Subject: four-rotor crop sprayer

We wind brushless motors and cast and mould the parts round them for other firms. Our dealers now ask for a spraying drone for small paddies and terraces that a tractor can't reach. Please design one for us: a battery quadcopter that carries 8 L. We plan 10,000 a year.

It must use our frameless motor set, which we build in volume: stator 100 mm across, 10 mm thick, 70 mm bore; magnet ring 108 mm outside, 105 mm bore, 20 mm long; 51.8 V, 2.5 kW, 84 rpm/V, 3.6 N·m continuous, 4.9 N·m peak.

Full take-off mass must stay under 25 kg, where the operators' licence class ends. We want 9 minutes in the air from a full tank, with a full hover drawing about 3.2 kW, so that field chargers keep up. It should spray a 3 m swath from about 2 m up and empty the tank within 6 minutes. Farmers buy flat fan tips locally, so it must take those to ISO 8169.

One person sets it up, refills it and changes the battery without tools. With rotors turning it must stay within 2.2 m square. Packed, it goes in a pickup box 800 × 800 mm and 700 mm high. It must refuse to start unless it is properly unfolded.

It lives in spray mix, gets hosed down every evening, and lands badly: allow three times its full weight, taken by two corners of the landing gear.

We aim at a factory cost of 1,900 dollars with one battery, without the hand controller.

We have casting, moulding, machining, press and paint shops, and suppliers nearby for forgings, sheet metal, composites, rubber, extrusions, hollow plastics, springs, printed parts and circuit boards.

The designer's answer:

**Twenty-five kilograms in the air**

Eight kilograms of liquid leaves 17 kg for everything else, battery included. I budget 12.28 kg for the airframe, 0.85 kg for the tank and 3.75 kg for the pack: 16.88 kg dry and 24.88 kg full, or 244 N. Each rotor holds 61 N in hover. For gusts I want twice the weight, so each gives 125 N at most.

The motor settles the rotor. At equal thrust, torque grows with diameter and ideal hover power falls with it. I estimate that an 840 mm rotor needs the full 4.9 N·m at 125 N. A 1,000 mm rotor still fits the 2.2 m square, but would ask 4.9 × 1,000/840 = 5.8 N·m. A 700 mm rotor would raise 3.2 kW to 3.8 kW. So it is 840 mm, on centres 1,098 mm across and 992 mm fore and aft, which leaves 152 mm between front and rear tips. Hover takes 4.9 × 61/125 = 2.4 N·m, inside the continuous 3.6. At 84 rpm/V the motor gives 0.114 N·m/A, so the peak is 43 A and I size each speed controller for 48 A.

The stator is bonded on a die-cast base and the ring on a die-cast bell. Two 6901 bearings share one bore, under a lip that takes the lift. The blades are moulded in glass-filled nylon and swing on bolts 40 mm from the shaft, so they fold. Each pod leans 2°, which in hover adds 61 × sin 2° × 0.74 m = 1.6 N·m of yaw to the 2.4 N·m of drag torque.

**Four arms into one box**

The arms must fold. Folded down, a 468 mm arm from a root 360 mm up would meet the floor. Folded back on upright pins, front and rear arms would want the same space beside the body. I lean the fold pins 11°: a front rotor rises about 120 mm as it swings back, and a rear one drops about 160 mm as it swings forward. They pass each other, and a clip on the frame's side takes each tube. The price is an order: rear arms first. With this lean, one hinge base and one knuckle serve both right arms, and their mirror images both left.

Full thrust puts 125 N × 0.465 m = 58 N·m on the hinge. An 8 mm hardened stainless pin runs through a fork with lugs on 42 mm centres. The arm is a bought 30 × 27 mm carbon tube, bonded into the knuckle. At the socket's mouth it sees 52.8 N·m over 912 mm³, or 58 MPa.

A sprung lever hooks a 4 mm pin on the knuckle's other side. Drag torque, side thrust and the leaning pin together make at most 7.6 N·m about the fold; over 55.5 mm that is 137 N at the hook. The hook's seat is undercut and a rubber buffer holds the pin in it, so the lever lifts only while the arm is pressed home. A magnet in the lever and a Hall switch in the knuckle report the lock to the arm's controller.

Motor mount and controller housing are two die-castings that clamp the tube between them. The housing's fins hang in the rotor's wash, so the clamp is also the heat sink.

**A frame round a tank**

A stack of carbon plates is light, but every plate must be cut, and boxes, battery well and mounts come on top. At 10,000 a year and this cost aim I prefer two moulded trays in PA6-GF30, front and rear, which include all of those. In aluminium, even at 2.5 mm instead of 3.5 mm, the same walls would weigh 1.4 times as much. Two 30 × 40 × 2 mm aluminium box rails join the trays. Eight of the M5 bolts that hold tray to rail also hold the leg sockets, and metal sleeves take their clamping force, since nylon creeps. At each hinge four M5 screws pull into a 6 mm aluminium plate. With pairs 27 mm apart, 60 N·m makes 1.1 kN a screw.

The tank is blown in HDPE with a waist where the rails lie, so it needs no straps. A lift-out tank would refill faster but needs a cradle and a coupling, and I have 0.12 kg to spare. This one stays in: it fills through a wide neck and drains through a cock in its floor.

For three times the weight on two legs, each takes 365 N. At the foot's outer end that makes 37 N·m at the rail and 29 N·m where the 20 × 17 mm carbon leg leaves its socket, or 76 MPa. Below, each skid is one aluminium tube, bent up at both ends to meet the legs. Four braces tie the legs to a hub, which carries pumps and radar.

**Liquid and current**

Four 110-01 tips pass about 0.39 L/min each at 3 bar, so 8 L lasts 5.1 minutes. Each of two 1.5 L/min diaphragm pumps feeds its own side. A nozzle with a solenoid valve hangs under each rotor, where the wash carries the spray down; a boom would add mass and another fold. A bayonet cap takes the ISO 8169 tip.

Hover draws 3,200/51.8 = 62 A. The pack drops into a well behind the tank, onto a 250 A blade connector. The controllers limit current, and the pack opens on a short, but a chafed lead can burn on less than the pack lets through. So each arm's supply has its own 60 A fuse, soldered under the distribution board; the controller's 48 A is 80 % of that. The leads are insulated with silicone for 180 °C. Power leads run through the hinge bores, those for the front arms by way of the rails, then lie in three loose turns inside each tube, which give the length that folding takes. The hoses run outside and cross each fold on its pin's axis. The airframe's boards sit in boxes with rubber beads; a wedge in the seal lets leads with plugs on pass through.

**Building and mending it**

The rails go into the tank's waist, then the trays slide on from both ends with their boards and hinge bases. Legs, brace cross and pumps follow. Each arm is built on the bench and pinned on. The boxes close once all leads are in, and blades and battery come last. An arm comes off by its fold pin, leads and hose; the tank comes out only by opening the frame.

**Against the brief**

- Under 25 kg: 24.88 kg on the budget with water, to be weighed. More than 0.12 kg extra breaks it, and so does 8 L of a mix 2 % denser than water. May such a mix be filled to less, say 7.6 L if it is 5 % denser?
- 8 L: met; about 3.9 L in the belly, 4.8 L above it and 0.4 L in the hump make 9.1 L. I estimate that 0.16 L stays under the dip hose.
- Motor set: met; a 69.95 mm seat takes the stator's 70 mm bore, a 104.94 mm spigot the ring's 105 mm.
- 9 minutes: met when spraying, if the 3.2 kW holds. Power falls with weight to about 1.8 kW empty, and the flight takes about 330 of 492 Wh. Hovering full throughout would take 480 Wh, which leaves no reserve, so the flight board lands it where it is once the pack's gauge reads 15 %. Those 74 Wh carry a full hover for 83 s. A full hover thus ends after 7.8 minutes, while a spraying flight still has 162 Wh at its end. Do you need 9 minutes of full hover? That is missed, and takes a pack of 480/0.85 = 565 Wh. Its cells add about 0.47 kg, so 0.35 kg must be saved elsewhere.
- 3.2 kW hover: to be tested.
- Tank empty within 6 minutes: met, 5.1.
- 3 m swath: to be tested. Tips 1.1 m apart with 110° fans cover more on paper, but the wash narrows them.
- ISO 8169 tips: met; the cap has a 15.4 mm seat for the 15 mm flange and an 8.3 mm slot for the 8 mm flats.
- 2.2 m square: met, 1.94 × 1.83 m.
- Pickup box: met, about 690 × 690 × 580 mm with blades folded back.
- No tools for set-up, refilling and battery: met, by hand levers, a screw cap and a thumb latch.
- No start unless unfolded: the four lock switches give the signal; the refusal is to be tested. Nothing senses a folded blade yet; how to do so has to be worked out.
- Hard landing: not shown. The legs see 76 MPa in a level touchdown; a tilted one, and the tube's strength at its bolt hole, have to be worked out. The skids' bends, the leg sockets' flanges, the brace clamps and the nylon frame are to be tested.
- Spray mix and hosing: to be tested, above all the polycarbonate lids.
- 1,900 dollars: not costed; it has to be priced before release. Moulded trays and blades, bought tubes and shared hinge castings serve it.

Some weak spots stay open. At full thrust I expect a rotor to rise 9 to 10 mm and the nylon to see about 40 MPa, both to be tested; its fatigue and creep, wet and warm, must be calculated first. An arm's fuse is slow at little more than 60 A; whether it opens before a chafed lead burns is to be tested. With four rotors, losing one, or its fuse, loses the aircraft. Left to coast, the other three, each about 0.007 kg·m² and at full thrust near 415 rad/s, would push on like 0.007 × 415/4.9 = 0.6 s of full thrust. So within 0.2 s the flight board has their controllers brake them with the motors' 4.9 N·m, which I estimate leaves 0.13 s' worth. Together, 0.33 s of full thrust could add 3 × 125/16.88 × 0.33 = 7.3 m/s to an empty aircraft. It also keeps each flight inside a mapped field, at no more than 5 m up and 5 m/s. Thrown up and outward from there it falls for about 1.5 s, so I estimate that it comes down within 16 m, and nobody may stand in that field or within 20 m of it. Can your operators keep that clear round small terraces? The 0.2 s and the braking are to be tested.

design.py (build123d, millimetres) builds the pieces and their assembly, and ends with product, the parts list, where each made piece names the folder of its shop programs. Its other words: bodies: what moves as one, the first standing still; joins: how the copies of a body hold; joints: a tree, each at 0 in the pose drawn; stops: copies that meet at the end of a range; springs: their two ends; cables: drawn only; order: each copy with the way it comes from, and how far; show: about six seconds of the product at work; bends: pressed aside as the other moves; limbs: a latch, tab or flap that bends as part of its piece; yearly: how many are made in a year; spec: the ratings, loads, sizes and flows of such a product; drives: what moves each axis; tools: tool points with their payload; balances: it walks, flies, swims or balances. Part 1 of 4:

FILE: design.py
"""Four-rotor crop sprayer with an 8 litre tank and folding arms. The nose points to -y."""

import math
from collections import namedtuple
from functools import cache

from build123d import *


# Axes
ROTOR_X, ROTOR_Y = 549, 496
SWEEP, DIHEDRAL, CANT = 39.5, 1.5, 2  # arms in plan, their rise, and the pods' lean for yaw
ARM, ROOT_Z = 468, 360  # joint face to rotor axis; height of the joint faces
PIN_LEAN = 11  # the fold pins lean: front arms rise as they fold, rear arms drop
FOLDS = [131, 131, 131.6, 131.6]
CORNERS = [(1, -1), (-1, -1), (1, 1), (-1, 1)]
ROTOR_ANGLES = [4, 93, -8, 13]
BLADE_ANGLES = [(-4, 1), (-43, -31), (1, -17), (6, -2)]

# Arm hinge: x along the arm from the joint face, the pin on +y, the latch on -y
BASE_T, BASE_Y, BASE_Z, FORK_Z, LUG_Z = 14, 19, 28, 17.2, 25
PIN_AT, PIN_D, PIN_EYE, BUSH_D, BUSH_L = (3, 29.5), 8, 10, 10, 12
LEVER_AT, LEVER_PIN_D, LEVER_EYE, LEVER_Z, LEVER_FORK, LEVER_LIFT = (10, -26), 4, 6.5, 23, 14.2, 15
STRIKER_AT, STRIKER_D, HOOK_TIP, HOOK_PLAY = (30, -26), 4, -23, 0.2
HOOK_SEAT, HOOK_SEAT_D = (30.2 + HOOK_PLAY, -25.75), 4.5  # undercuts the hook by 0.4, so that the lever lifts only while the arm is pressed home
BUFFER_Y, BUFFER, BUFFER_TIP, BUFFER_SINK = -14.3, (6, 4), 3, 3  # rubber in the joint face keeps the striker in that seat
STOP_AT, STOP_PIN, STOP_HOLE, STOP_HOLE_D = (2, -28.5), (4, 40), (2.4, -29.4), 6.6  # a pin through the lever's cheeks stops it while the arm is folded
HINGE_SCREWS, LIMITER = [(y, z) for y in (12, -12) for z in (13.5, -13.5)], (8, 5.3, 6)
HINGE_BORE, SPRING_X = 20, -5
HALL_X, HALL_Y, HALL_L, TUBE_SCREW_AT = 41.5, -30.6, 10, (16.5, -21.5)
EAR_Z, SOCKET_L, SOCKET_D, SOCKET_FLOOR, SOCKET_BORE = 16.1, 46, 36, 5, 30.15
LEVER_FACE, LEVER_WEB, LEVER_EDGE, LEVER_HEEL, LEVER_TIP = -36, 3, -23.7, -8.5, 90
PLATE_D, PLATE_T = 48, 6
TUBE_D, TUBE_BORE, TUBE_END = 30, 27, -50
HOSE_CLIPS = [[(175, 15), (320, 75)]] * 2 + [[(125, 30), (320, 75)]] * 2  # along each arm, and turned toward the latch side

# Pod: z along the rotor axis from the tube's axis, x outward
POD = [(77, -18, 13), (77, 18, 13), (28, 56, 52), (-27, 56, 34), (-56, 27, 16), (-56, -27, 16), (-27, -56, 34), (28, -56, 52)]
DECK_Z, DECK_T, SPLIT = 19, 2.2, 0.5
CLAMP_SCREWS = [(x, y) for x in (-68, -100) for y in (22.5, -22.5)]
SLEEVE_END, KEY_X = -110, -84
DECK_RIB_Y, DECK_RIB_T = 17.5, 3.2  # two ribs under the deck carry on the sleeve's flanks
DECK_RIB = [(-55, SPLIT), (-48, SPLIT), (-28, 8), (50, 8)]  # their lower edge: x, z
GUARD_SCREWS = [(56, 0), (-4, 35), (-4, -35)]
GUARD_Z, KEEL_Z, GUARD_WALL, ANTENNA_X = -28, -44, 2, 37
STEM_SCREWS, STEM_FLANGE, STEM_END, VALVE_END = [(0, 15), (0, -15)], 4.5, -150, -166
STUD_L, BARB_X, AIM_NUT = 16, 14, 4  # the valve's spigot and M8 stud, its hose fitting, the nozzle's lock nut
STUD_NECK, SEAL_SEAT, SEAL_MOUTH = (6.3, 3), (8.7, 2.2), 9.5  # an O-ring 6 x 1.5 seals between the stud's plain neck and a seat in the nozzle body
CROSS_SCREW_Z = 9  # above the stem's end
ESC_X, ESC_L, ESC_W, ESC_TOP, ESC_RIM, ESC_FLOOR, ESC_WALL = -116, 116, 54, -19, -29, -41, 2
ESC_BOARD, ESC_BOARD_Z, LAMP_X = (108, 46), -23, -32
ESC_SCREWS = [(x, y) for x in (37, -49.5) for y in (18.5, -18.5)]
ESC_BOARD_SCREWS = [(1, 18.5), (1, -18.5)]
SEAL_GAP, SEAL_SQUEEZE, PORT_SQUEEZE = 1.4, 0.6, 0.6  # rubber between each board's box and its lid; the lid squeezes its bead, and both squeeze its ports
SEAL_FOOT, SEAL_CREST = 1.4, 0.5  # the bead's widths; at 40 Shore A it gives more than the lids bow between their screws
BOARD_T = 1.6

# Motor: 100 x 10 stator with 36 teeth, ring with 42 magnets
MOTOR_D, RING_BORE, RING_Z = 108, 105, (23, 43)
STATOR_D, STATOR_BORE, STATOR_Z = 100, 70, (29, 39)
BEARING_D, BEARING_W, BEARING_Z, BEARING_SEAT, SHAFT_D = 24, 6, (19, 35), 24.03, 12.01
MOTOR_SCREWS = [(x, y) for x in (17, -17) for y in (17, -17)]  # M4 on a 48 circle
BELL_Z, HOLDER_SCREWS = 50, [(x, y) for x in (17, -17) for y in (13, -13)]

# Propeller, 33 x 9 inch. Rows: distance from the bolt, leading edge, trailing edge, thickness, edge thickness, angle, rise
BLADE_R, ROOT_R, ROOT_T, BLADE_Z, WASHER_T, PEG_X, CLAMP_T = 40, 14, 8.4, 66, 0.5, 21.2, 5
ROOT_GROOVE = (8.6, 12.2, 1.9)  # cores the eye from either face: radii and depth
BLADE_SWING, WAVE_GAP = 110, 1.2  # a wave spring in this gap, under the blade, sets its friction
BLADE = [
    (0, 13, -13, 6, 5.2, 0, 0), (10, 13.8, -13.8, 6, 5.2, 0, 0), (20, 13.8, -14, 6, 4.8, 1, 0), (32, 14.5, -17, 5.9, 3.4, 8, 0.6),
    (46, 17, -26, 5.6, 2, 16, 2), (62, 20, -39, 5.2, 1.2, 21, 3.6), (78, 22, -48, 4.7, 1, 23, 4.6), (95, 23, -51, 4.5, 1, 23, 5),
    (118, 23, -49, 4.4, 1, 21, 5), (145, 22, -44, 4.2, 1, 18, 5), (185, 20, -37, 3.9, 1, 14, 5.2), (230, 17.5, -30, 3.5, 1, 10, 5.8),
    (275, 15, -24, 3.1, 1, 6.6, 6.6), (320, 12.5, -19.5, 2.6, 1, 5.8, 7.6), (355, 10.5, -16, 2.2, 1, 5.3, 8.4), (372, 9, -14.5, 2, 1, 5, 8.8),
    (380, 6, -12, 1.8, 1, 5, 9),
]
ROOT_RIB = [(18, 3, 1, 2.4), (29, 2.6, 1.2, 4.4), (44, 2.4, 3, 7), (63, 1, 5, 6.8)]  # on the blade's back: distance, half width, foot, top

# Frame
FRAME_Z, FRAME_WALL = (332, 388.5), 3.5  # walls and ribs
FRONT_Y, REAR_Y = (-226, -88), (76, 282)
RAIL_X, RAIL_W, RAIL_H, RAIL_WALL, RAIL_L = 137, 30, 40, 2, 320
MID_Y = -12  # the middle of the landing gear
RAIL_BOLTS, END_BOLT_Y = [100, 136], 149  # each way from that middle, and one more at the rail's rear end
RAIL_PORTS, PORT_Z, PORT_D = [MID_Y + s * sum(RAIL_BOLTS) / 2 for s in (1, -1)], 360, 18  # for the leads
WEB, BOLT_SEAT = 4, 2.5  # the webs that lead the arms' moments to the rails, and the seats of the rails' bolts
RAIL_TOP = FRAME_Z[1] - FRAME_WALL
RAIL_Z = RAIL_TOP - RAIL_H / 2
CLIP_REACH, CLIP_SCREWS, CLIP_FOOT = [270, 270, 236, 236], 11.5, 4.5  # from each joint face to the folded arm's clip
REAR_SIDE = 171
BUTTRESS_X, BUTTRESS_TOP, PAD, PAD_GAP = 85, 380, (20, 40, 5), 3.5  # foam pads hold the tank fore and aft
WELL, WELL_Y, WELL_LEAD_IN = (190, 98), 209, 3
SOCKET_Y, BLADES_X, PDB, PDB_Y, PDB_Z, BAY_X = 140, (-24, -14, 14, 24), (140, 62), 118.5, 352, 77
PDB_SCREWS, SOCKET_SCREWS = [(x, y) for x in (64, -64) for y in (26, -26)], (36, -36)
FLIGHT_BOARD, FLIGHT_Y, FLIGHT_Z, DAMPER_T, DAMPER_D = (80, 90), -160, 396, 2, 5
FLIGHT_BOX, FLIGHT_RIM, FLIGHT_TOP = (92, 102), 401, 424  # the lid's deep sides span from screw to screw
FLIGHT_SCREWS = [(x, y) for x in (35, -35) for y in (40, -40)]
MODULE_X, MODULE_Y, MODULE_W, MODULE_H = 76, -195, 52, 42
MODULE_SCREWS = [(s * MODULE_X, MODULE_Y + y) for s in (1, -1) for y in (16, -16)]
DECK_PORTS = [(76, -125), (-76, -125)]
SHOULDER_AT, SHOULDER_SCREWS, SHOULDER_POST = (142, 141), [-35, 35], 9

# Landing gear
SKID_X, SKID_Z, SKID_HALF, SKID_R, SKID_D, SKID_WALL = 203, 18, 320, 50, 20, 1.5
LEG_OUT, LEG_RAKE, BRACE_Z, BRACE_D = 10, 27, 168, 14
LEG_SINK, LEG_SOCKET_L, LEG_BOLT, FLANGE_T = 16, 50, 34, 7
FOOT_Y, FOOT_L = 212, 48
TEE_GAP, TEE_BOSS, HUB_BOSS, HUB_SCREWS = 0.3, 8, 20, [(24, 0), (-24, 0), (0, 30), (0, -30)]
PUMP_X, PUMP_Y, METER_Y, PUMP_PLATE_T = 88, 0, 62, 2
PUMP_SCREWS, METER_SCREWS, RADAR_SCREWS = [(29, 0), (-29, 0)], [(20, 0), (-20, 0)], [(0, 47), (0, -47)]
SPIGOT_L, HUB_SEAT = 90, 8  # the tube that is bonded into leg and skid; where the hub screws' heads lie

# Tank, seen from the nose: x, z, radius
TANK = [(160, 385, 15), (160, 438, 30), (148, 472, 16), (50, 505, 40), (-94, 505, 24), (-120, 478, 14), (-160, 458, 24), (-160, 385, 15)]
BELLY = [(113, 197, 20), (130, 214, 20), (130, 322, 20), (120.5, 344, 15), (120.5, 425, 15)]  # its right half
BELLY_Y = (-62, 24)  # for 8 litres with air above
PANEL, PANEL_Z, PANEL_Y = (128, 126, 16), 266, -69  # the raised middle of the belly's front
HUMP = [(-104, 446, 15), (104, 446, 15), (104, 484, 15), (48, 503, 40), (-104, 503, 16)]
TANK_Y, HUMP_Y, NECK_Y, TANK_WALL, TANK_EDGE, TANK_BLEND = (-85, 73), 122, 4, 2.5, 12, 5
CAP_X, CAP_Z, CAP_LEAN, CAP_D, CAP_H = 117, 525, 18, 110, 22
NECK_D, NECK_PITCH, BEAD_H, BEAD_Z = 101, 5, 1.5, -19.5
OUTLET_Z, DRAIN_AT, TANK_GROMMET_L = 229, (52, -22), 8  # the grommets seal in any wall up to their length
LEVEL_AT, LEVEL_Z = (-DRAIN_AT[0], DRAIN_AT[1]), 215  # the level switch stands in the floor; its tip falls dry with 300 mL left
SUCTION_D, DIP_GRIP = 10, 0.2  # the dip hose is pushed tight into the strainer's stub
VENTS, VENT_R, VENT_D = 4, 5.4, 2  # under the breather's skirt

# Nose. Rows: height, and how far front, side and back lie inside the seam
NOSE = [(0, -320, 60), (148, -290, 22), (174, -232, 60), (172, -140, 80), (164, -88, 14)]
SEAM_Z, NOSE_WALL = 392, 2.2
ROOF = [(392, 0, 0, 0), (401, 7, 2, 1), (413, 21, 8, 3), (426, 44, 18, 7), (438, 74, 35, 14), (445, 100, 54, 24), (448, 118, 74, 36)]
SPINE_W, SPINE_Z, SPINE_Y = 80, 455, (-292, -106)
POST_X, POST_Y, POST_Z, POST_D, ANTENNA_CAP = 137, -170, 466, 54, (40, 31)
COVER_SEAT = 416
COVER_SCREWS = [(x * s, y) for s in (1, -1) for x, y in ((126, -208), (104, -112))]
SHELL_Z, SHELL_SIDE, SHELL_SCREWS = 283, -244, [(95, -213), (-95, -213)]
SNOUT, SNOUT_Z, SNOUT_Y, SNOUT_LEAN = (78, 112), 399, -320, 10
CAMERA_AT, CAMERA_SCREWS, REAR_CAMERA_Y = (-280, 282), [(28, 24), (-28, 24)], 301  # screws and rear camera
BATTERY_FLANGE, BATTERY_TOP, BATTERY_DEPTH, BATTERY_WALL = (230, 134), 30, 208, 2.2
LATCH_Y, LATCH_H, LATCH_W, LATCH_SCREWS = 265, 22.7, 26, [(7, 274), (-7, 274)]
GRIP_WELL, GRIP_Y, GRIP_FLOOR, HANDLE, HANDLE_Z, HANDLE_SCREW_X = (90, 62), 7, -12, (112, 18), 18, 50
BUTTON_AT = (0, -38)
CONTROLLER_AT = (-4, -180, SPINE_Z)

# Sockets and pads, on each board
ESC_PADS = {name: (48, 8.4 * k) for k, name in enumerate(("minus", "C", "B", "A", "plus"), -2)} | {"bus": (38, -8), "lock": (38, 1.5), "valve": (38, 9.5)}
PDB_PLUGS = {"front plus": (64, 16), "front minus": (64, 6), "rear plus": (64, -6), "rear minus": (64, -16), "pump": (48, 25), "flight": (50, 14),
             "radar": (50, 2), "rear bus": (50, -8), "camera": (50, -18)}  # right side, and mirrored
FLIGHT_PLUGS = {"supply": (34, 25), "bus": (34, 12), "radio": (34, 2), "level": (-22, 33), "nose": (12, -39)}  # likewise
TERMINAL_HOLE = 4.2  # for the soldered screw terminals
POWER_D, PHASE_D, BUS_D = 4.5, 3.5, 3.5  # 4 mm2 leads, the windings' sleeved ends, signal leads

ADD, CUT, KEEP = Mode.ADD, Mode.SUBTRACT, Mode.INTERSECT
Bore = namedtuple("Bore", "at along d depth tap tap_depth ream", defaults=(0, 0, 0))
Port = namedtuple("Port", "angle wall middle width span leads")  # the way it faces, its wall's and its own middle, its z from and to; leads: (along, z, d)
TAP_DRILL = {3: 2.5, 4: 3.3, 5: 4.2, 6: 5.0}
CLINCH = {4: (5.4, 7.9), 5: (6.4, 8.7)}  # a self-clinching nut's shank and body
UP, DOWN, FORE, AFT = (0, 0, 1), (0, 0, -1), (0, -1, 0), (0, 1, 0)


def sin(angle):
    return math.sin(math.radians(angle))


def cos(angle):
    return math.cos(math.radians(angle))


def tan(angle):
    return math.tan(math.radians(angle))


def outline(points, z=0, inset=0):
    """A closed wire through corners (x, y, radius), anticlockwise, moved inward by inset."""
    corners, spots = [Vector(p[0], p[1], z) for p in points], []
    for k, corner in enumerate(corners):
        a, b = (corner - corners[k - 1]).normalized(), (corners[(k + 1) % len(corners)] - corner).normalized()
        turn = math.atan2(a.cross(b).Z, a.dot(b))
        inward = Vector(-a.Y - b.Y, a.X + b.X).normalized()
        corner += inward * (inset / math.cos(turn / 2))
        radius = max(points[k][2] - math.copysign(1, turn) * inset, 0.3) if len(points[k]) > 2 else 0
        back, sag = radius * abs(math.tan(turn / 2)), radius * (1 / math.cos(turn / 2) - 1)
        spots.append((corner - a * back, corner + inward * math.copysign(sag, turn), corner + b * back) if radius else (corner,))
    edges = []
    for k, spot in enumerate(spots):
        edges += [Edge.make_three_point_arc(*spot)] if len(spot) == 3 else []
        edges.append(Edge.make_line(spot[-1], spots[(k + 1) % len(spots)][0]))
    return Wire(edges)


def oblong(length, width, radius=0, x=0, y=0):
    return [(x + a * length / 2, y + b * width / 2, *([radius] if radius else [])) for a, b in ((-1, -1), (1, -1), (1, 1), (-1, 1))]


def both_sides(points):
    """The whole outline from its half on +x, given from -y to +y."""
    return [*points, *[(-p[0], *p[1:]) for p in reversed(points) if p[0]]]


def tiers(points, *levels, at=Plane.XY):
    """A solid through one outline at several (height, inset)."""
    return Solid.make_loft([at * outline(points, z, inset) for z, inset in levels], ruled=True)


def drafted(points, z0, z1, draft=1.0, inset=0, at=Plane.XY):
    """The outline at z0, narrowing toward z1."""
    return tiers(points, (z0, inset), (z1, inset + abs(z1 - z0) * tan(draft)), at=at)


def slab(points, z0, z1, at=Plane.XY):
    return Solid.extrude(at * Face(outline(points, z0)), at.z_dir * (z1 - z0))


def block(x0, x1, y0, y1, z0, z1):
    return Solid.make_box(x1 - x0, y1 - y0, z1 - z0, Plane((x0, y0, z0)))


def turned(profile, x=0, y=0, at=Plane.XY):
    """A solid of revolution about z from corners (r, z)."""
    face = Face(Wire.make_polygon([(r, 0, z) for r, z in profile]))
    return Solid.revolve(face, 360, Axis.Z).moved(at.location * Location((x, y, 0)))


def boss(x, y, d, z0, z1, draft=1.0, at=Plane.XY):
    """A round boss or core pin, d across at z0 and narrowing toward z1."""
    return turned([(0, z0), (d / 2, z0), (d / 2 - abs(z1 - z0) * tan(draft), z1), (0, z1)], x, y, at)


def rod(start, end, d):
    way = Vector(end) - Vector(start)
    return Solid.make_cylinder(d / 2, way.length, Plane(start, z_dir=way))


def rib(a, b, t, z0, z1, draft=1.0):
    """A rib from a to b in plan, t thick at z0."""
    way = Vector(b) - Vector(a)
    return drafted(oblong(way.length, t), z0, z1, draft, at=Plane((Vector(a) + Vector(b)) / 2, x_dir=way, z_dir=UP))


def tapped(at, along, size, depth, drilled):
    return Bore(at, along, TAP_DRILL[size], drilled, size, depth)


def bores(holes):
    """What drill, tap and reamer take away; threads are plain at the major diameter."""
    solids = []
    for h in holes:
        r = (h.ream or h.d) / 2
        mouth = [(h.tap / 2, -0.5), (h.tap / 2, h.tap_depth), (r, h.tap_depth)] if h.tap else [(r, -0.5)]
        solids.append(turned([(0, -0.5), *mouth, (r, h.depth), (0, h.depth + r / tan(59))], at=Plane(h.at, z_dir=h.along)))
    return solids


def machined(blank, holes=(), cuts=()):
    with BuildPart() as p:
        add(blank)
        add([*bores(holes), *cuts], mode=CUT)
    return p.part


def mirrored(piece, about=Plane.XZ):
    with BuildPart() as p:
        add(piece.mirror(about))
    return p.part


def port_block(port, z0, z1, squeeze=0.0, through=0.0):
    """The wedge of a seal that takes leads through a wall; with no squeeze, the notches for it."""
    at = Plane(Rot(Z=port.angle) * Pos(port.wall, port.middle, 0))
    plan = oblong(4.6 + through, port.width + 2 * squeeze, 0.9)
    return tiers(plan, (z0 - squeeze, 0.6), (-SEAL_GAP / 2, 0), (SEAL_GAP / 2, 0), (z1 + squeeze, 0.6), at=at)


def notches(ports):
    return [port_block(port, *port.span, through=1.3) for port in ports]


def lead_holes(port, reach=4):
    return [rod((port.wall - 4, u, z), (port.wall + reach, u, z), d).rotate(Axis.Z, port.angle) for u, z, d in port.leads]


def box_seal(plan, wall, ports, lid):
    """A bead on a box's rim, its crest toward the lid (1: above), with a wedge at each port; its holes are slit to take leads that have their plugs on"""
    section = [(-SEAL_GAP / 2, SEAL_FOOT), (0, SEAL_FOOT), (SEAL_GAP / 2 + SEAL_SQUEEZE, SEAL_CREST)]
    with BuildPart() as p:
        add(tiers(plan, *[(lid * z, (wall - width) / 2) for z, width in section]))
        add(tiers(plan, *[(lid * z, (wall + width) / 2) for z, width in section]), mode=CUT)
        add([port_block(port, *port.span, PORT_SQUEEZE) for port in ports])
        add([hole for port in ports for hole in lead_holes(port)], mode=CUT)
    return p.part


def spot(place, x=0, y=0, z=0):
    return (place * Location((x, y, z))).position


def way(place, x=0, y=0, z=0):
    return spot(place, x, y, z) - place.position


# Places of the arms' parts, in the order of CORNERS
HEADINGS = [math.degrees(math.atan2(sy * sin(SWEEP), sx * cos(SWEEP))) for sx, sy in CORNERS]
HANDS = [-sx * sy for sx, sy in CORNERS]  # 1: the fold pin lies to the left of the arm, and the rotor turns clockwise
ROOTS = [Pos(sx * (ROTOR_X - ARM * cos(SWEEP)), sy * (ROTOR_Y - ARM * sin(SWEEP)), ROOT_Z) * Rot(Z=heading) * Rot(Y=-DIHEDRAL)
         for (sx, sy), heading in zip(CORNERS, HEADINGS)]
HINGES = [root * Rot(X=90 * (1 - hand)) for root, hand in zip(ROOTS, HANDS)]
PINS = [hinge * Pos(*PIN_AT) * Rot(Y=sx * PIN_LEAN) for hinge, (sx, sy) in zip(HINGES, CORNERS)]
PODS = [root * Pos(ARM, 0, 0) * Rot(X=-hand * CANT) for root, hand in zip(ROOTS, HANDS)]
ROTORS = [pod * Rot(Z=angle - heading) for pod, angle, heading in zip(PODS, ROTOR_ANGLES, HEADINGS)]
PIVOTS = [[rotor * Rot(Z=180 * k) * Pos(BLADE_R, 0, BLADE_Z) * Rot(Z=angle) for k, angle in enumerate(pair)] for rotor, pair in zip(ROTORS, BLADE_ANGLES)]
FLIP = Rot(X=180)


# ---------------------------------------------------------------- Arm hinge

PIN_PLACE = Pos(*PIN_AT) * Rot(Y=PIN_LEAN)  # in the right hinges; the left ones are their mirror images
DOWN_THE_PIN = tuple(way(PIN_PLACE, z=-1))
BASE_HOLES = [Bore(tuple(spot(PIN_PLACE, z=LUG_Z)), DOWN_THE_PIN, PIN_D - 0.2, 2 * LUG_Z + 3, ream=PIN_D),
              Bore((*LEVER_AT, LEVER_Z), DOWN, 3.9, 2 * LEVER_Z + 0.5, ream=LEVER_PIN_D),
              Bore((*STOP_AT, LEVER_Z), DOWN, 3.9, 2 * LEVER_Z + 0.5, ream=STOP_PIN[0] - 0.02)]
LIMITER_SINK = LIMITER[2] - FRAME_WALL
BASE_OUTLINE = [(-45, -LEVER_Z), (10, -LEVER_Z), (19, -BASE_Z), (45, -BASE_Z), (45, BASE_Z), (19, BASE_Z), (10, LEVER_Z), (-45, LEVER_Z)]
SPRING_SEAT, SPRING_SEAT_D, SPRING_D, SPRING_WIRE = (SPRING_X, -BASE_Y + 1.5, 0), 8.8, 8.4, 1.2


def fork_cuts():
    """Both forks, the seats of the fold pin and the seats of the limiters, which are also the base's dowels, are milled."""
    side = BASE_Y - PIN_AT[1]
    square_to_pin = [block(-30, 30, side, 20, z0, z1).moved(PIN_PLACE) for z0, z1 in ((-FORK_Z, FORK_Z), (LUG_Z, 40), (-40, -LUG_Z))]
    seats = [rod((-BASE_T - 1, y, z), (LIMITER_SINK - BASE_T, y, z), LIMITER[0] + 0.1) for y, z in HINGE_SCREWS]
    return [*square_to_pin, *seats, block(-20, 30, -50, -BASE_Y, -LEVER_FORK, LEVER_FORK), rod(SPRING_SEAT, (SPRING_X, -30, 0), SPRING_SEAT_D)]


def rough_fork():
    """The rooms between and beside the lugs, as cast."""
    rooms = [oblong(80, 2 * FORK_Z - 1.3), *[oblong(80, 16, 0, 0, s * (LUG_Z + 8.65)) for s in (1, -1)]]
    return [drafted(room, PIN_AT[1] - BASE_Y - 0.4, -45, -1.5, at=Plane.XZ).moved(PIN_PLACE) for room in rooms]


def base_pockets(wall=0.0):
    """Cored from the back, where the block is thickest."""
    pockets = [(4, -21, 18.8), (4, -14.6, 5.6), (4, 14.6, 4.5), (7, 0, 16.8)]  # length, y, z
    return [drafted(oblong(a, 4, 1.9, y, s * z), -BASE_T, wall - 6, 3, -wall, Plane.YZ) for a, y, z in pockets for s in (1, -1)]


@cache
def hinge_base_casting():
    """The fixed half: a block on the frame's corner with a fork for the arm and one for the lever."""
    with BuildPart() as p:
        add(block(-BASE_T, 0, -BASE_Y - 3, BASE_Y + 3, -30, 30))
        for place, eye in ((PIN_PLACE, PIN_EYE), (Pos(*LEVER_AT), LEVER_EYE)):
            with BuildSketch(Plane(place)):
                r = eye - 0.3
                Polygon((-30, -r - 30 * tan(2)), (0, -r), (0, r), (-30, r + 30 * tan(2)), align=None)
                Circle(r)
            extrude(amount=30, both=True)
        add(drafted(BASE_OUTLINE, -BASE_T, 30, 1.5, at=Plane.YZ), mode=KEEP)
        add([*rough_fork(), drafted(oblong(40, 2 * LEVER_FORK - 2.2, 0, -BASE_Y - 20.7), -BASE_T - 1, 30, -1.5, at=Plane.YZ), *base_pockets()], mode=CUT)
        add(boss(0, 0, HINGE_BORE + 0.6, 0, -BASE_T, 2.5, Plane.YZ), mode=CUT)
        for y, z in HINGE_SCREWS:
            add(turned([(0, 1), (5, 1), (4.6, -5.5), (3.05, -5.5), (2.75, -BASE_T), (0, -BASE_T)], y, z, Plane.YZ), mode=CUT)
    return p.part


@cache
def make_right_hinge_base():
    return machined(hinge_base_casting(), BASE_HOLES, fork_cuts())


def make_left_hinge_base():
    return mirrored(make_right_hinge_base(), Plane.XY)


LUG_HALF = 9
KNUCKLE_HOLES = [Bore(tuple(spot(PIN_PLACE, z=EAR_Z)), DOWN_THE_PIN, BUSH_D - 0.2, 2 * EAR_Z + 4, ream=BUSH_D),
                 Bore((*STRIKER_AT, LUG_HALF), DOWN, 3.8, 22, ream=STRIKER_D - 0.03), tapped((*TUBE_SCREW_AT, 0), AFT, 4, 9, 10),
                 Bore((HALL_X, HALL_Y, 0), AFT, 3, 18)]
KNUCKLE_SEATS = [Bore((HALL_X, HALL_Y, 0), AFT, 5.1, HALL_L), Bore((0, BUFFER_Y, 0), (1, 0, 0), BUFFER[0], BUFFER_SINK)]


def knuckle_socket():
    """The room for the tube and the leads, as cast."""
    floor, mouth = SOCKET_FLOOR + 0.6, SOCKET_BORE / 2 - 0.6
    return turned([(0, -1), (HINGE_BORE / 2, -1), (HINGE_BORE / 2 + 0.5, floor), (mouth - 0.9, floor), (mouth, SOCKET_L), (mouth, SOCKET_L + 1),
                   (0, SOCKET_L + 1)], at=Plane.YZ)


def ear_section(z):
    """The eye follows the pin; the web beside it stands upright, drafted from the middle."""
    eye, lean = PIN_EYE - 0.2, tan(PIN_LEAN) * z
    web = [(0.3, 8 - PIN_AT[1]), (27 - lean, 8 - PIN_AT[1]), (27 - lean, 16 - PIN_AT[1], 3), (eye + 3.2 - lean, eye, 9)]
    points = [*web, (-eye, eye, eye - 0.1), (-eye, -eye, eye - 0.1), (0.3, -eye)]
    return (PIN_PLACE if z else Pos(*PIN_AT)) * outline(points, z, 0.5 * bool(z))


@cache
def knuckle_casting():
    """The moving half: a flange that meets the base, the tube's socket, the ear, the striker's lug, and bosses for tube screw and Hall switch."""
    (sx, sy), around = STRIKER_AT, rod((0, 0, 0), (SOCKET_L, 0, 0), SOCKET_D + 0.8)
    with BuildPart() as p:
        add(tiers(oblong(7.4, 2 * BASE_Y - 1, 0.8, 3.7), (-21, 0.45), (0, 0), (21, 0.45)))
        add(turned([(0, 2), (SOCKET_D / 2 + 0.3, 2), (SOCKET_D / 2 + 0.3, SOCKET_L - 1), (SOCKET_D / 2 - 0.5, SOCKET_L), (0, SOCKET_L)], at=Plane.YZ))
        add(Solid.make_loft([ear_section(z) for z in (-EAR_Z, 0, EAR_Z)], ruled=True))
        add(tiers([(sx - 4.6, sy - 4.6, 4.4), (sx + 4.6, sy - 4.6, 4.4), (sx + 7, -13), (sx - 7, -13)], (-LUG_HALF, 0.3), (0, 0), (LUG_HALF, 0.3)))
        add(tiers([(sx, HALL_Y + 0.1), (HALL_X + 4.2, HALL_Y + 0.1, 1), (HALL_X + 4.2, -15), (sx, -15)], (-4.4, 0.15), (0, 0), (4.4, 0.15)))
        add(tiers(oblong(12, 7, 0, TUBE_SCREW_AT[0] + 1.5, TUBE_SCREW_AT[1] + 3.5), (-4.5, 0.15), (0, 0), (4.5, 0.15)))
        add(knuckle_socket(), mode=CUT)
        for s in (1, -1):
            pocket = [(10.5 + s, 18, 2), (24.5, 18, 2), (12.5 + 1.5 * s, 37.5 - 1.5 * s, 1.3), (12.5 + 2 * s, 25, 3)]
            add([drafted(pocket, s * 22, s * 1.5, 1.2), drafted(oblong(19, 9, 2, 17, 15.5), s * 22, s * 6, 1.5) - around], mode=CUT)
            add([boss(PIN_AT[0] + s * 1.9, PIN_AT[1], 7.4, s * 18, s * 1.5, 1.5), *[boss(x, y, 3.4, s * 10, s * 1.5, 2.5) for x, y in ((sx, sy), (sx + 1.5, sy + 6))]],
                mode=CUT)
    return p.part


@cache
def make_right_knuckle():
    """The socket is bored for a thin, even glue line."""
    return machined(knuckle_casting(), KNUCKLE_HOLES + KNUCKLE_SEATS, [rod((SOCKET_FLOOR, 0, 0), (SOCKET_L + 1, 0, 0), SOCKET_BORE)])


def make_left_knuckle():
    return mirrored(make_right_knuckle(), Plane.XY)


LEVER_PLAN = [(LEVER_HEEL, -13.9, 2), (40, -13.9, 12), (54, -8, 12), (LEVER_TIP, -8, 3), (LEVER_TIP, 8, 3), (54, 8, 12), (40, 13.9, 12), (LEVER_HEEL, 13.9, 2)]
LEVER_PLANE = Plane.XZ.offset(-LEVER_FACE)  # z points outward from the lever's face
LEVER_HOLES = [Bore((*LEVER_AT, 14), DOWN, 3.9, 31, ream=LEVER_PIN_D), Bore((*HOOK_SEAT, 14), DOWN, HOOK_SEAT_D, 29),
               Bore((*STOP_HOLE, 14), DOWN, STOP_HOLE_D, 29)]
MAGNET_Y = LEVER_FACE + LEVER_WEB + 1


def lever_side():
    """The cheeks' edge: a heel that stops on the base, the eye, the notch for the striker and a ramp that lets the arm snap home."""
    (lx, ly), (sx, sy), r = LEVER_AT, STRIKER_AT, STRIKER_D / 2
    hook = sx + r + HOOK_PLAY
    return [(LEVER_HEEL - 2, LEVER_FACE - 2), (LEVER_TIP + 2, LEVER_FACE - 2), (LEVER_TIP + 2, LEVER_FACE + 5), (sx + 18, LEVER_FACE + 7.5),
            (hook + 4.5, HOOK_TIP), (hook + 0.1, HOOK_TIP), (hook - 0.05, sy - r),
            (sx - r - 1, sy - r), (sx - r - 2, LEVER_EDGE), (lx + 7, LEVER_EDGE), (lx + 4, ly + 4.8, 3), (lx - 4, ly + 4.8, 3),
            (lx - 7, LEVER_EDGE), (LEVER_HEEL - 2, LEVER_EDGE)]


@cache
def lever_casting():
    with BuildPart() as p:
        add(tiers(LEVER_PLAN, (0, 0.8), (-0.8, 0), (-16, 0.4), at=LEVER_PLANE))
        add(slab(lever_side(), -20, 20), mode=KEEP)
        channel = [(LEVER_HEEL - 6, -13.9), *LEVER_PLAN[1:-1], (LEVER_HEEL - 6, 13.9)]
        add(drafted(channel, -LEVER_WEB, -20, -2.5, 3.4, LEVER_PLANE), mode=CUT)
        add([boss(SPRING_X, 0, 5.6, -LEVER_WEB, -LEVER_WEB - 3, 5, LEVER_PLANE), boss(HALL_X, 0, 8, -LEVER_WEB, LEVER_FACE - MAGNET_Y, 5, LEVER_PLANE)])
        add(boss(HALL_X, 0, 4.3, LEVER_FACE - MAGNET_Y, LEVER_FACE - MAGNET_Y + 2, 3, LEVER_PLANE), mode=CUT)
        add([drafted(oblong(1.4, 12, 0.5, LEVER_TIP - 5 - 3 * k), -0.3, 0.6, 10, at=LEVER_PLANE) for k in range(4)])
    return p.part


def make_lever():
    return machined(lever_casting(), LEVER_HOLES)


SPRING_L = SPRING_SEAT[1] - LEVER_FACE - LEVER_WEB


def make_latch_spring():
    return ring(SPRING_D, SPRING_D - 2 * SPRING_WIRE, SPRING_L)


def pin_profile(d, play, groove, clip, grip):
    """A headed pin with a groove for an E-clip; the head stands on z = 0."""
    r, head = (d - play) / 2, 0.75 * d + 0.5
    return [(0, 2), (head - 0.5, 2), (head, 1.5), (head, 0), (r, 0), (r, -grip), (groove / 2, -grip), (groove / 2, -grip - clip), (r, -grip - clip),
            (r, -grip - 2.2), (r - 0.5, -grip - 2.7), (0, -grip - 2.7)]


PIN_HEAD_Z = LEVER_Z - 0.15
FOLD_PIN, LEVER_PIN = pin_profile(PIN_D, 0.03, 7, 1, 2 * LUG_Z + 0.1), pin_profile(LEVER_PIN_D, 0.06, 3.2, 0.7, 2 * PIN_HEAD_Z)


def revolved(profile):
    with BuildPart() as p:
        with BuildSketch(Plane.XZ):
            Polygon(*profile, align=None)
        revolve(axis=Axis.Z)
    return p.part


def ring(outside, inside, height):
    with BuildPart() as p:
        with BuildSketch():
            Circle(outside / 2)
            Circle(inside / 2, mode=CUT)
        extrude(amount=height)
    return p.part


def chamfered_ring(outside, inside, height, z=0, edge=0.3):
    (a, b), top = (inside / 2, outside / 2), z + height
    return revolved([(a + edge, z), (b - edge, z), (b, z + edge), (b, top - edge), (b - edge, top), (a + edge, top), (a, top - edge), (a, z + edge)])


def make_fold_pin():
    return revolved(FOLD_PIN)


def make_lever_pin():
    return revolved(LEVER_PIN)


PLATE_HOLES = [tapped((y, z, PLATE_T), DOWN, 5, PLATE_T + 2, PLATE_T + 4) for y, z in HINGE_SCREWS]
PLATE_BORE = 18


def make_backing_plate():
    """Inside the frame's corner: takes the hinge screws and spreads their load."""
    with BuildPart() as p:
        add(ring(PLATE_D, PLATE_BORE, PLATE_T))
        add(bores(PLATE_HOLES), mode=CUT)
    return p.part


def make_arm_tube():
    """Along x from the joint face. The tube screw clocks it in the knuckle, and one of the two far holes takes the mount's key and sets the rotor's cant."""
    key = ARM + KEY_X
    with BuildPart() as p:
        add(rod((SOCKET_FLOOR, 0, 0), (ARM + TUBE_END, 0, 0), TUBE_D))
        add([rod((0, 0, 0), (ARM, 0, 0), TUBE_BORE), *[rod((key, 0, 0), (key, 20 * sin(CANT), s * 20 * cos(CANT)), 5.2) for s in (1, -1)]], mode=CUT)
        add([rod((x, 0, 0), (x, -20, 0), d) for x, d in ((TUBE_SCREW_AT[0], 4.1), (HALL_X, 3))], mode=CUT)
    return p.part


HOSE_EYE = 22


def make_hose_clip():
    with BuildPart() as p:
        with BuildSketch():
            Circle(TUBE_D / 2 + 2)
            with Locations((0, -TUBE_D / 2 - 1.5)):
                SlotOverall(17, 5)
            with Locations((0, -HOSE_EYE)):
                Circle(6.2)
                Circle(4.2, mode=CUT)
            Circle(TUBE_D / 2 - 0.4, mode=CUT)  # stretched over the tube
        extrude(amount=3, both=True)
    return p.part


# ---------------------------------------------------------------- Pod

PHASE_X, VALVE_LEAD_X = -41, -30  # where the motor's and the valve's leads leave the pod


def mount_room(inset=DECK_T):
    return tiers(POD, (SPLIT - 1, inset - 0.05), (11.2, inset + 0.6), (DECK_Z - inset, inset + 6.4))


def phase_slot():
    return drafted(oblong(6.4, 18, 3, PHASE_X), 15, DECK_Z + 1, 3)


def make_phase_grommet():
    """Closes the deck round the motor's three leads; the slits that let their lugs through are not drawn"""
    with BuildPart() as p:
        add([drafted(oblong(9, 21, 4.2, PHASE_X), DECK_Z - DECK_T, DECK_Z - DECK_T - 1.5, 3),
             drafted(oblong(6.5, 18.1, 3, PHASE_X), DECK_Z - DECK_T, DECK_Z + 1, 3)])
        add([boss(PHASE_X, ESC_PADS[phase][1] * 0.7, PHASE_D + 0.1, 15, DECK_Z + 2, 0) for phase in "ABC"], mode=CUT)
    return p.part


def deck_rib(y):
    """Leaves the end wall at the sleeve's full depth, and runs through two of the motor's bosses."""
    start, end = DECK_RIB[0][0], DECK_RIB[-1][0]
    side = slab([*DECK_RIB, (end + 0.5, DECK_Z), (start, DECK_Z)], -TUBE_D, TUBE_D, Plane.XZ)
    return rib((start - 2, y), (end + 2, y), DECK_RIB_T, DECK_Z - 1, SPLIT, 2) & side & mount_room(DECK_T / 2)


@cache
def make_motor_mount():
    """The motor's deck with its skirt, and the upper half of the tube clamp."""
    with BuildPart() as p:
        add(tiers(POD, (SPLIT, 0), (12, 0.4), (DECK_Z, 7.6)))
        add(rod((SLEEVE_END, 0, 0), (TUBE_END + 4, 0, 0), TUBE_D + 6) & block(-200, 0, -30, 30, SPLIT, 30))
        for x, y in CLAMP_SCREWS:
            add(drafted(oblong(10, 16, 4.8, x, y - math.copysign(3, y)), SPLIT, 7, 2))
        add(mount_room(), mode=CUT)
        add([deck_rib(s * DECK_RIB_Y) for s in (1, -1)])
        add([boss(x, y, 12, DECK_Z - 1, 8, 2) for x, y in MOTOR_SCREWS])
        add([boss(x, y, 8.4, DECK_Z - 1, SPLIT, 2) for x, y in GUARD_SCREWS])
        add(rod((SLEEVE_END - 1, 0, 0), (TUBE_END + 5, 0, 0), TUBE_D), mode=CUT)
        add(boss(KEY_X, 0, 5, 15.5, 13.4, 5))
        add([boss(0, 0, 22.4, 15, DECK_Z + 1, 3), phase_slot()], mode=CUT)
        add([turned([(0, 7), (4.6, 7), (4.15, 15), (2.45, 15), (2.2, DECK_Z + 1), (0, DECK_Z + 1)], x, y) for x, y in MOTOR_SCREWS], mode=CUT)
        add([boss(x, y, 5.1, SPLIT, 8, 2.5) for x, y in CLAMP_SCREWS], mode=CUT)
        add([boss(x, y, 3, SPLIT, 9.2, 1.5) for x, y in GUARD_SCREWS], mode=CUT)
    return p.part


KEEL = oblong(78, 48, 14, -16)


def guard_body(inset=0.0):
    top = SPLIT + bool(inset)
    return tiers(POD, (top, inset), (-8, inset + 0.8), (GUARD_Z + 3 + inset / 2, inset + 8), (GUARD_Z + inset, inset + 11)) + tiers(KEEL, (-9, inset),
            (KEEL_Z + 2 + inset / 2, inset + 2), (KEEL_Z + inset, inset + 4))


def guard_notch():
    return slab([(-20, ESC_FLOOR + 2, 3), (20, ESC_FLOOR + 2, 3), (21, 5), (-21, 5)], -80, -46, Plane.YZ)


def tower(x, y, z0, z1, d=7.4, floor=2.0):
    """The well that takes a screw's head from z0 down to a floor at z1."""
    s = math.copysign(1, z1 - z0)
    seat = z1 - s * floor
    return turned([(0, z0 - s), (d / 2 + abs(seat - z0 + s) * tan(1), z0 - s), (d / 2, seat), (d / 4 + 0.1, seat), (d / 4 + 0.05, z1 + s * 0.2),
                   (0, z1 + s * 0.2)], x, y)


@cache
def make_pod_guard():
    with BuildPart() as p:
        add(guard_body())
        add([guard_body(GUARD_WALL), guard_notch()], mode=CUT)
        add([boss(x, y, 12, GUARD_Z + 1, SPLIT) for x, y in GUARD_SCREWS])
        add([boss(x, y, 6.4, KEEL_Z + 1, KEEL_Z + 11) for x, y in STEM_SCREWS])
        add([rib(a, b, 1.6, KEEL_Z + 1, KEEL_Z + 9) for a, b in (((0, -21), (0, 21)), ((-24, 8), (19.5, 8)), ((-24, -8), (19.5, -8)))])
        add([tower(x, y, GUARD_Z, SPLIT) for x, y in GUARD_SCREWS], mode=CUT)
        add([boss(x, y, 2.35, KEEL_Z, KEEL_Z + 9.4, 0.5) for x, y in STEM_SCREWS], mode=CUT)
        add([boss(ANTENNA_X, 0, 6.4, GUARD_Z - 1, GUARD_Z + 3), boss(VALVE_LEAD_X, 0, 6.4, KEEL_Z - 1, KEEL_Z + 3)], mode=CUT)
    return p.part


ESC_PLAN = oblong(ESC_L, ESC_W, 6)
ESC_TAPS = [tapped((x - ESC_X, y, -SPLIT), DOWN, 4, 12, 15) for x, y in CLAMP_SCREWS]


def esc_room(inset=ESC_WALL):
    return drafted(ESC_PLAN, ESC_RIM - 1, ESC_TOP - inset, 3, inset - 0.15)


ESC_SEAL, ESC_LID_RIM = Pos(0, 0, ESC_RIM - SEAL_GAP / 2), ESC_RIM - SEAL_GAP
ESC_LEADS = {"plus": (0, POWER_D), "minus": (0, POWER_D), **dict.fromkeys("ABC", (0, PHASE_D)), "bus": (-5.4, BUS_D), "lock": (-5.4, 2), "valve": (-5.4, 2.5)}
ESC_PORTS = [Port(0, (ESC_L - ESC_WALL) / 2, 0, 42, (-8.4, 4), [(-ESC_PADS[name][1], *rest) for name, rest in ESC_LEADS.items()])]


def esc_port():
    return notches(ESC_PORTS)[0].moved(ESC_SEAL)


def make_esc_seal():
    return box_seal(ESC_PLAN, ESC_WALL, ESC_PORTS, -1)


@cache
def esc_casting():
    """The speed controller's finned housing; its two cradles are the lower half of the tube clamp."""
    with BuildPart() as p:
        add(tiers(ESC_PLAN, (ESC_RIM, 0), (ESC_TOP - 1, 0.45), (ESC_TOP, 1.4)))
        add([drafted(oblong(2, ESC_W + 6, 0.8, 40 - 4.5 * k), ESC_RIM, ESC_TOP - 2, 1.5) for k in range(8)])
        for x in {x for x, y in CLAMP_SCREWS}:
            add(drafted(oblong(5, 45, 0, x - ESC_X), ESC_TOP - 1, -SPLIT, 1.5))
        add([boss(x - ESC_X, y, 10.4, ESC_RIM, -SPLIT, 1.5) for x, y in CLAMP_SCREWS])
        add([boss(x, y, 7, ESC_TOP - 1, ESC_TOP + 5, 2) for x, y in ESC_SCREWS + ESC_BOARD_SCREWS])
        add(rod((-ESC_L, 0, 0), (ESC_L, 0, 0), TUBE_D), mode=CUT)
        add([esc_room(), esc_port()], mode=CUT)
        add([boss(x, y, 7.4, ESC_TOP - 1.5, ESC_BOARD_Z, 3) for x, y in ESC_SCREWS + ESC_BOARD_SCREWS])
    return p.part


ESC_PILOTS = [Bore((x, y, ESC_BOARD_Z), UP, 2.3, 6.5) for x, y in ESC_SCREWS + ESC_BOARD_SCREWS]


def make_esc_housing():
    return machined(esc_casting(), [*ESC_TAPS, *ESC_PILOTS])


def esc_lid_room(inset=ESC_WALL):
    return drafted(ESC_PLAN, ESC_LID_RIM + 1, ESC_FLOOR + inset, 4, inset - 0.07)


def make_esc_lid():
    with BuildPart() as p:
        add(tiers(ESC_PLAN, (ESC_LID_RIM, 0), (ESC_FLOOR + 1, 0.7), (ESC_FLOOR, 1.7)))
        add(esc_lid_room(), mode=CUT)
        add([boss(x, y, 9.4, ESC_FLOOR + 1, ESC_BOARD_Z - BOARD_T, 2) for x, y in ESC_SCREWS])
        add([tower(x, y, ESC_FLOOR, ESC_BOARD_Z - BOARD_T, 6) for x, y in ESC_SCREWS], mode=CUT)
        add(drafted(oblong(28.2, 28.2, 7.1, LAMP_X), ESC_FLOOR + 0.1, ESC_FLOOR - 1, 8))
        add([drafted(oblong(26, 26, 6, LAMP_X), ESC_FLOOR - 1.1, ESC_FLOOR + 3), esc_port()], mode=CUT)
    return p.part


def lens_body(inset=0.0):
    return tiers(oblong(32, 32, 9), (bool(inset), inset), (-9 + inset / 2, inset + 1.5), (-12.5 + inset, inset + 4), (-14 + inset, inset + 7.5))


def make_lamp_lens():
    with BuildPart() as p:
        add(lens_body())
        add(lens_body(1.8), mode=CUT)
    return p.part


def bare_board(size, *holes):
    """holes: (places, diameter) for screws, terminals and pins."""
    with BuildPart() as p:
        with BuildSketch():
            RectangleRounded(*size, 3)
            for places, d in holes:
                with Locations(places):
                    Circle(d / 2, mode=CUT)
        extrude(amount=BOARD_T)
    return p.part


def make_esc_board():
    return bare_board(ESC_BOARD, (ESC_SCREWS + ESC_BOARD_SCREWS, 3.2), ([ESC_PADS[name] for name in ("plus", "A", "B", "C", "minus")], TERMINAL_HOLE))


STEM_L = KEEL_Z - STEM_END
STEM_D, STEM_DRAFT = 17, 0.7
CROSS_SCREW_Y = STEM_D / 2 - (STEM_L - 2 - CROSS_SCREW_Z) * tan(STEM_DRAFT)
STEM_HOLES = [Bore((0, 0, -STEM_L), UP, 8.1, STUD_L + 3), *[Bore((0, s * CROSS_SCREW_Y, CROSS_SCREW_Z - STEM_L), (0, -s, 0), 3.2, 5) for s in (1, -1)]]


def stem_moulding():
    """Hangs under the guard; a cross screw holds the valve's spigot in its end, and clocks it."""
    with BuildPart() as p:
        add(drafted(oblong(19, 39, 9), 0, -STEM_FLANGE, 2))
        add(boss(0, 0, STEM_D, -2, -STEM_L, STEM_DRAFT))
        add(turned([(0, 1), (6.3, 1), (4.5, 21 - STEM_L), (3.35, 19 - STEM_L), (3.15, -STEM_L), (0, -STEM_L)]), mode=CUT)
        add([boss(x, y, 3.4, 1, -STEM_FLANGE - 0.5) for x, y in STEM_SCREWS], mode=CUT)
    return p.part


def make_nozzle_stem():
    return machined(stem_moulding(), STEM_HOLES)


NOZZLE_L, NOZZLE_COLLAR, CAP_DROP, TIP_DROP, TIP_GASKET_T, TIP_FLATS = 32, 22, 22.5, 34.4, 3, 8  # the tip has the flange and flats of ISO 8169
BAYONET_Z, BAYONET_D, BAYONET_R, BAYONET_TURN = -4.8, 3.6, 11.3, 44  # the body's two pegs, below the cap's rim
NOZZLE_TAP = Bore((0, 0, -AIM_NUT), DOWN, 6.8, STUD_L + 4, 8, STUD_L + 2)  # cut after moulding
NOZZLE_SEAT = Bore((0, 0, -AIM_NUT), DOWN, *SEAL_SEAT)


def nozzle_body_moulding():
    """Turned on the valve's M8 outlet until the fan stands across the flight path, and locked there; its face seals on the gasket."""
    with BuildPart() as p:
        add(turned([(3.1, -AIM_NUT), (6.6, -AIM_NUT), (6.6, -15), (11.8, -19.4), (11.8, -NOZZLE_COLLAR), (8.9, -NOZZLE_COLLAR), (8.9, 0.6 - NOZZLE_L),
                    (8.3, -NOZZLE_L), (6, -NOZZLE_L), (5.8, -19), (3.3, -16.5)]))
        add([rod((s * 7.5, 0, BAYONET_Z - CAP_DROP), (s * BAYONET_R, 0, BAYONET_Z - CAP_DROP), BAYONET_D) for s in (1, -1)])
    return p.part


def make_nozzle_body():
    lead_in = turned([(0, -AIM_NUT), (SEAL_MOUTH / 2, -AIM_NUT), (0, -AIM_NUT - SEAL_MOUTH / 2)])
    return machined(nozzle_body_moulding(), [NOZZLE_TAP, NOZZLE_SEAT], [lead_in])

def bayonet_windows(reach=20):
    """Each peg climbs a ramp, drops behind a detent and ends against the window's side."""
    seat, foot = BAYONET_Z + BAYONET_D / 2, BAYONET_Z - BAYONET_D / 2 - 0.8
    side = [(-6.5, foot), (5.9, foot), (5.9, seat), (2.8, seat), (1.4, seat - 0.3), (-2.5, seat + 0.6), (-6.5, seat + 0.6)]
    return [drafted(side, 6.5, reach, -0.6, 0.03, Plane.XZ).rotate(Axis.Z, angle) for angle in (0, 180)]


def make_nozzle_cap():
    """Eight fins to turn it by; it presses the tip's flange on the gasket, and its slot keys the tip."""
    seat = CAP_DROP - TIP_DROP - 2
    with BuildPart() as p:
        add(turned([(0, 0), (13, 0), (12.6, -11), (9.5, -16.5), (0, -16.5)]))
        for angle in (0, 45, 90, 135):
            reach = 21 if angle == 0 else 17.5
            fin = [(-reach + 6, -14), (reach - 6, -14), (reach - 0.4, -9, 2), (reach, 0), (-reach, 0), (-reach + 0.4, -9, 2)]
            add((slab(fin, -3, 3, Plane.XZ) & drafted(oblong(50, 3.4), 0, -16, 1.5)).rotate(Axis.Z, angle))
        add(turned([(0, 1), (9.2, 1), (9.05, -10.2), (7.8, -11), (7.7, seat), (0, seat)]), mode=CUT)
        add(boss(0, 0, 12.6, seat + 1, -17, 1) & drafted(oblong(20, TIP_FLATS + 0.4), seat + 1, -17, 1), mode=CUT)
        add(drafted(oblong(BAYONET_D + 0.8, 2 * BAYONET_R + 0.6, 0.8), 1, BAYONET_Z, 1).rotate(Axis.Z, -BAYONET_TURN / 2), mode=CUT)
        add(bayonet_windows(), mode=CUT)
    return p.part


# ---------------------------------------------------------------- Motor and propeller

BASE_TOP, LIP_R = BEARING_Z[1] + BEARING_W + 1.5, 10.5
MOTOR_TAPS = [tapped((x, y, DECK_Z), UP, 4, 13, 15) for x, y in MOTOR_SCREWS]
STATOR_SEAT = STATOR_BORE / 2 - 0.025


def motor_base_body(profile):
    with BuildPart() as p:
        add(turned(profile))
        with PolarLocations(0, 4, 45):
            add(rib((14, 0), (33, 0), 2.6, DECK_Z + 2, 34, 2))
        add([boss(x, y, 8.6, DECK_Z + 2, 30, 2) for x, y in MOTOR_SCREWS])
    return p.part


MOTOR_BASE_INSIDE = [(32.4, STATOR_Z[1]), (31.7, DECK_Z + 3), (15.4, DECK_Z + 3), (14.6, BASE_TOP)]


def motor_base_casting():
    return motor_base_body([(11.6, DECK_Z - 0.5), (37.2, DECK_Z - 0.5), (36.9, STATOR_Z[0] + 0.5), (35.7, STATOR_Z[0] + 0.5), (35.4, STATOR_Z[1]),
                            *MOTOR_BASE_INSIDE, (9.9, BASE_TOP), (10, BASE_TOP - 2), (10.9, BASE_TOP - 2)])


def make_motor_base():
    """The stator is bonded on its rim; both 6901 bearings are bonded in one bore, under a lip that takes the lift."""
    r = BEARING_SEAT / 2
    seat = turned([(0, DECK_Z - 1), (45, DECK_Z - 1), (45, DECK_Z), (r + 0.4, DECK_Z), (r, DECK_Z + 0.4), (r, BASE_TOP - 1.5), (LIP_R, BASE_TOP - 1.5),
                   (LIP_R, 50), (0, 50)])
    rim = turned([(STATOR_SEAT, STATOR_Z[0]), (45, STATOR_Z[0]), (45, 45), (STATOR_SEAT - 0.5, 45), (STATOR_SEAT - 0.5, STATOR_Z[1]),
                  (STATOR_SEAT, STATOR_Z[1] - 0.5)])
    return machined(motor_base_casting(), MOTOR_TAPS, [seat, rim])


SPACER_L = BEARING_Z[1] - BEARING_Z[0] - BEARING_W
OUTER_SPACER, INNER_SPACER = (BEARING_D - 0.2, 21), (15.6, 12.1)


def make_outer_spacer():
    return ring(*OUTER_SPACER, SPACER_L)


def make_inner_spacer():
    """The end screw clamps both inner rings through it, so that its force passes by the balls."""
    return ring(*INNER_SPACER, SPACER_L)


HUB_Z, HUB_R, BELL_BORE, SPIGOT_R = BEARING_Z[1] + BEARING_W, 7.9, 11.97, RING_BORE / 2 - 0.03
BELL_TAPS = [tapped((x, y, BELL_Z), DOWN, 4, 8.5, 10) for x, y in HOLDER_SCREWS]


@cache
def bell_casting():
    """The rotor's lid; the ribs under it fan the windings, the dimples take balancing putty."""
    r, rim = MOTOR_D / 2, RING_Z[1]
    with BuildPart() as p:
        add(turned([(5.5, BELL_Z - 1), (6.5, BELL_Z), (45, BELL_Z), (r - 0.1, 46), (r, rim - 0.5), (SPIGOT_R + 0.5, rim - 0.5), (SPIGOT_R + 0.35, rim - 3),
                    (50.6, rim - 3), (50.3, 45.2), (44.4, 47.6),
                    (10, 47.6), (9.8, rim + 0.6), (HUB_R, rim + 0.6), (HUB_R - 0.15, HUB_Z - 0.5), (5.1, HUB_Z - 0.5)]))
        with PolarLocations(0, 6):
            add(rib((9, 0), (50.8, 0), 2, 47.9, 44, 2) & boss(0, 0, 120, 40, 48.5, 0) & turned([(0, 40), (52, 40), (52, 46), (46, 48.5), (0, 48.5)]))
        add([boss(x, y, 8.4, 48, 43.4, 3) for x, y in HOLDER_SCREWS])
        with PolarLocations(39, 6, 30):
            add(boss(0, 0, 4.4, BELL_Z, BELL_Z - 0.8, 20), mode=CUT)
    return p.part


def make_motor_bell():
    bore = turned([(0, HUB_Z - 1), (9, HUB_Z - 1), (9, HUB_Z), (BELL_BORE / 2, HUB_Z), (BELL_BORE / 2, BELL_Z + 1), (0, BELL_Z + 1)])
    spigot = turned([(SPIGOT_R - 0.4, RING_Z[1] - 4), (60, RING_Z[1] - 4), (60, RING_Z[1]), (SPIGOT_R, RING_Z[1]), (SPIGOT_R, RING_Z[1] - 2.6),
                     (SPIGOT_R - 0.4, RING_Z[1] - 3)])
    return machined(bell_casting(), BELL_TAPS, [bore, spigot])


SHAFT_END, SHAFT_HEAD = BEARING_Z[0] + 0.2, (16, 2)
SHAFT_TAP = tapped((0, 0, SHAFT_END), UP, 5, 11, 14)


def make_motor_shaft():
    r, head = SHAFT_D / 2, SHAFT_HEAD[0] / 2
    return machined(revolved([(0, SHAFT_END), (r - 0.5, SHAFT_END), (r, SHAFT_END + 0.5), (r, BELL_Z), (head, BELL_Z), (head, BELL_Z + SHAFT_HEAD[1]),
                              (0, BELL_Z + SHAFT_HEAD[1])]), [SHAFT_TAP])


def make_stator():
    with BuildPart() as p:
        add(chamfered_ring(STATOR_D, STATOR_BORE, STATOR_Z[1] - STATOR_Z[0], STATOR_Z[0]))
        with BuildSketch(Plane.XY.offset(STATOR_Z[0])):
            with PolarLocations(46, 36, 5):
                Rectangle(14, 1.2)
        extrude(amount=STATOR_Z[1] - STATOR_Z[0], mode=CUT)
        with BuildSketch(Plane.XY.offset(STATOR_Z[0] - 3)):
            with PolarLocations(43.5, 36):
                Rectangle(9, 5.4)
        extrude(amount=STATOR_Z[1] - STATOR_Z[0] + 6)
    return p.part


def make_magnet_ring():
    with BuildPart() as p:
        add(chamfered_ring(MOTOR_D, RING_BORE, RING_Z[1] - RING_Z[0], RING_Z[0]))
        with BuildSketch(Plane.XY.offset(STATOR_Z[0] - 0.5)):
            with PolarLocations(STATOR_D / 2 + 1.65, 42):
                Rectangle(2.3, 6)
        extrude(amount=11)
    return p.part


LOZENGE = [(-52, -11.6, 11.5), (0, -22, 30), (52, -11.6, 11.5), (52, 11.6, 11.5), (0, 22, 30), (-52, 11.6, 11.5)]
SEAT_Z, CLAMP_Z = BLADE_Z - ROOT_T / 2 - WASHER_T - WAVE_GAP, BLADE_Z + ROOT_T / 2 + WASHER_T
HOLDER_TAPS = [tapped((s * BLADE_R, 0, SEAT_Z), DOWN, 6, 13.5, 16) for s in (1, -1)]


@cache
def holder_casting():
    """Two seats for the blades, a peg behind each that stops its swing, and a post for the top plate."""
    with BuildPart() as p:
        add(drafted(LOZENGE, BELL_Z, BELL_Z + 3, 3))
        add(turned([(0, BELL_Z + 1), (10.6, BELL_Z + 1), (10.4, BELL_Z + 5), (6, BELL_Z + 7), (5.6, CLAMP_Z), (0, CLAMP_Z)]))
        for s in (1, -1):
            add([boss(s * BLADE_R, 0, 22.4, BELL_Z + 1, SEAT_Z, 2), boss(s * PEG_X, 0, 8.6, BELL_Z + 1, CLAMP_Z - 1, 1.5)])
            add(turned([(5.8, BELL_Z - 1), (8.8, BELL_Z - 1), (8.35, SEAT_Z - 3), (6.25, SEAT_Z - 3)], s * BLADE_R), mode=CUT)
            add(boss(s * BLADE_R, 0, 4.5, BELL_Z, SEAT_Z, 3), mode=CUT)
        add(turned([(0, BELL_Z), (8.2, BELL_Z), (8.05, BELL_Z + 2.4), (3.4, BELL_Z + 4), (2.7, CLAMP_Z - 3), (0, CLAMP_Z - 3)]), mode=CUT)
        add([boss(x, y, 4.7, BELL_Z, BELL_Z + 4, 3) for x, y in HOLDER_SCREWS], mode=CUT)
    return p.part


def make_blade_holder():
    return machined(holder_casting(), HOLDER_TAPS)


def make_blade_clamp():
    with BuildPart() as p:
        add(tiers(LOZENGE, (0, 0), (CLAMP_T - 1, 0.2), (CLAMP_T, 1.2)))
        add([turned([(0, 0), (3.15, 0), (3.2, CLAMP_T - 3.52), (6.72, CLAMP_T), (0, CLAMP_T)], s * BLADE_R) for s in (1, -1)], mode=CUT)
    return p.part


def chord(row):
    """A row's leading and trailing edge, at half their thickness."""
    x, lead, trail, _, _, angle, rise = row
    return Vector(x, lead, rise + lead * tan(angle)), Vector(x, trail, rise + trail * tan(angle))
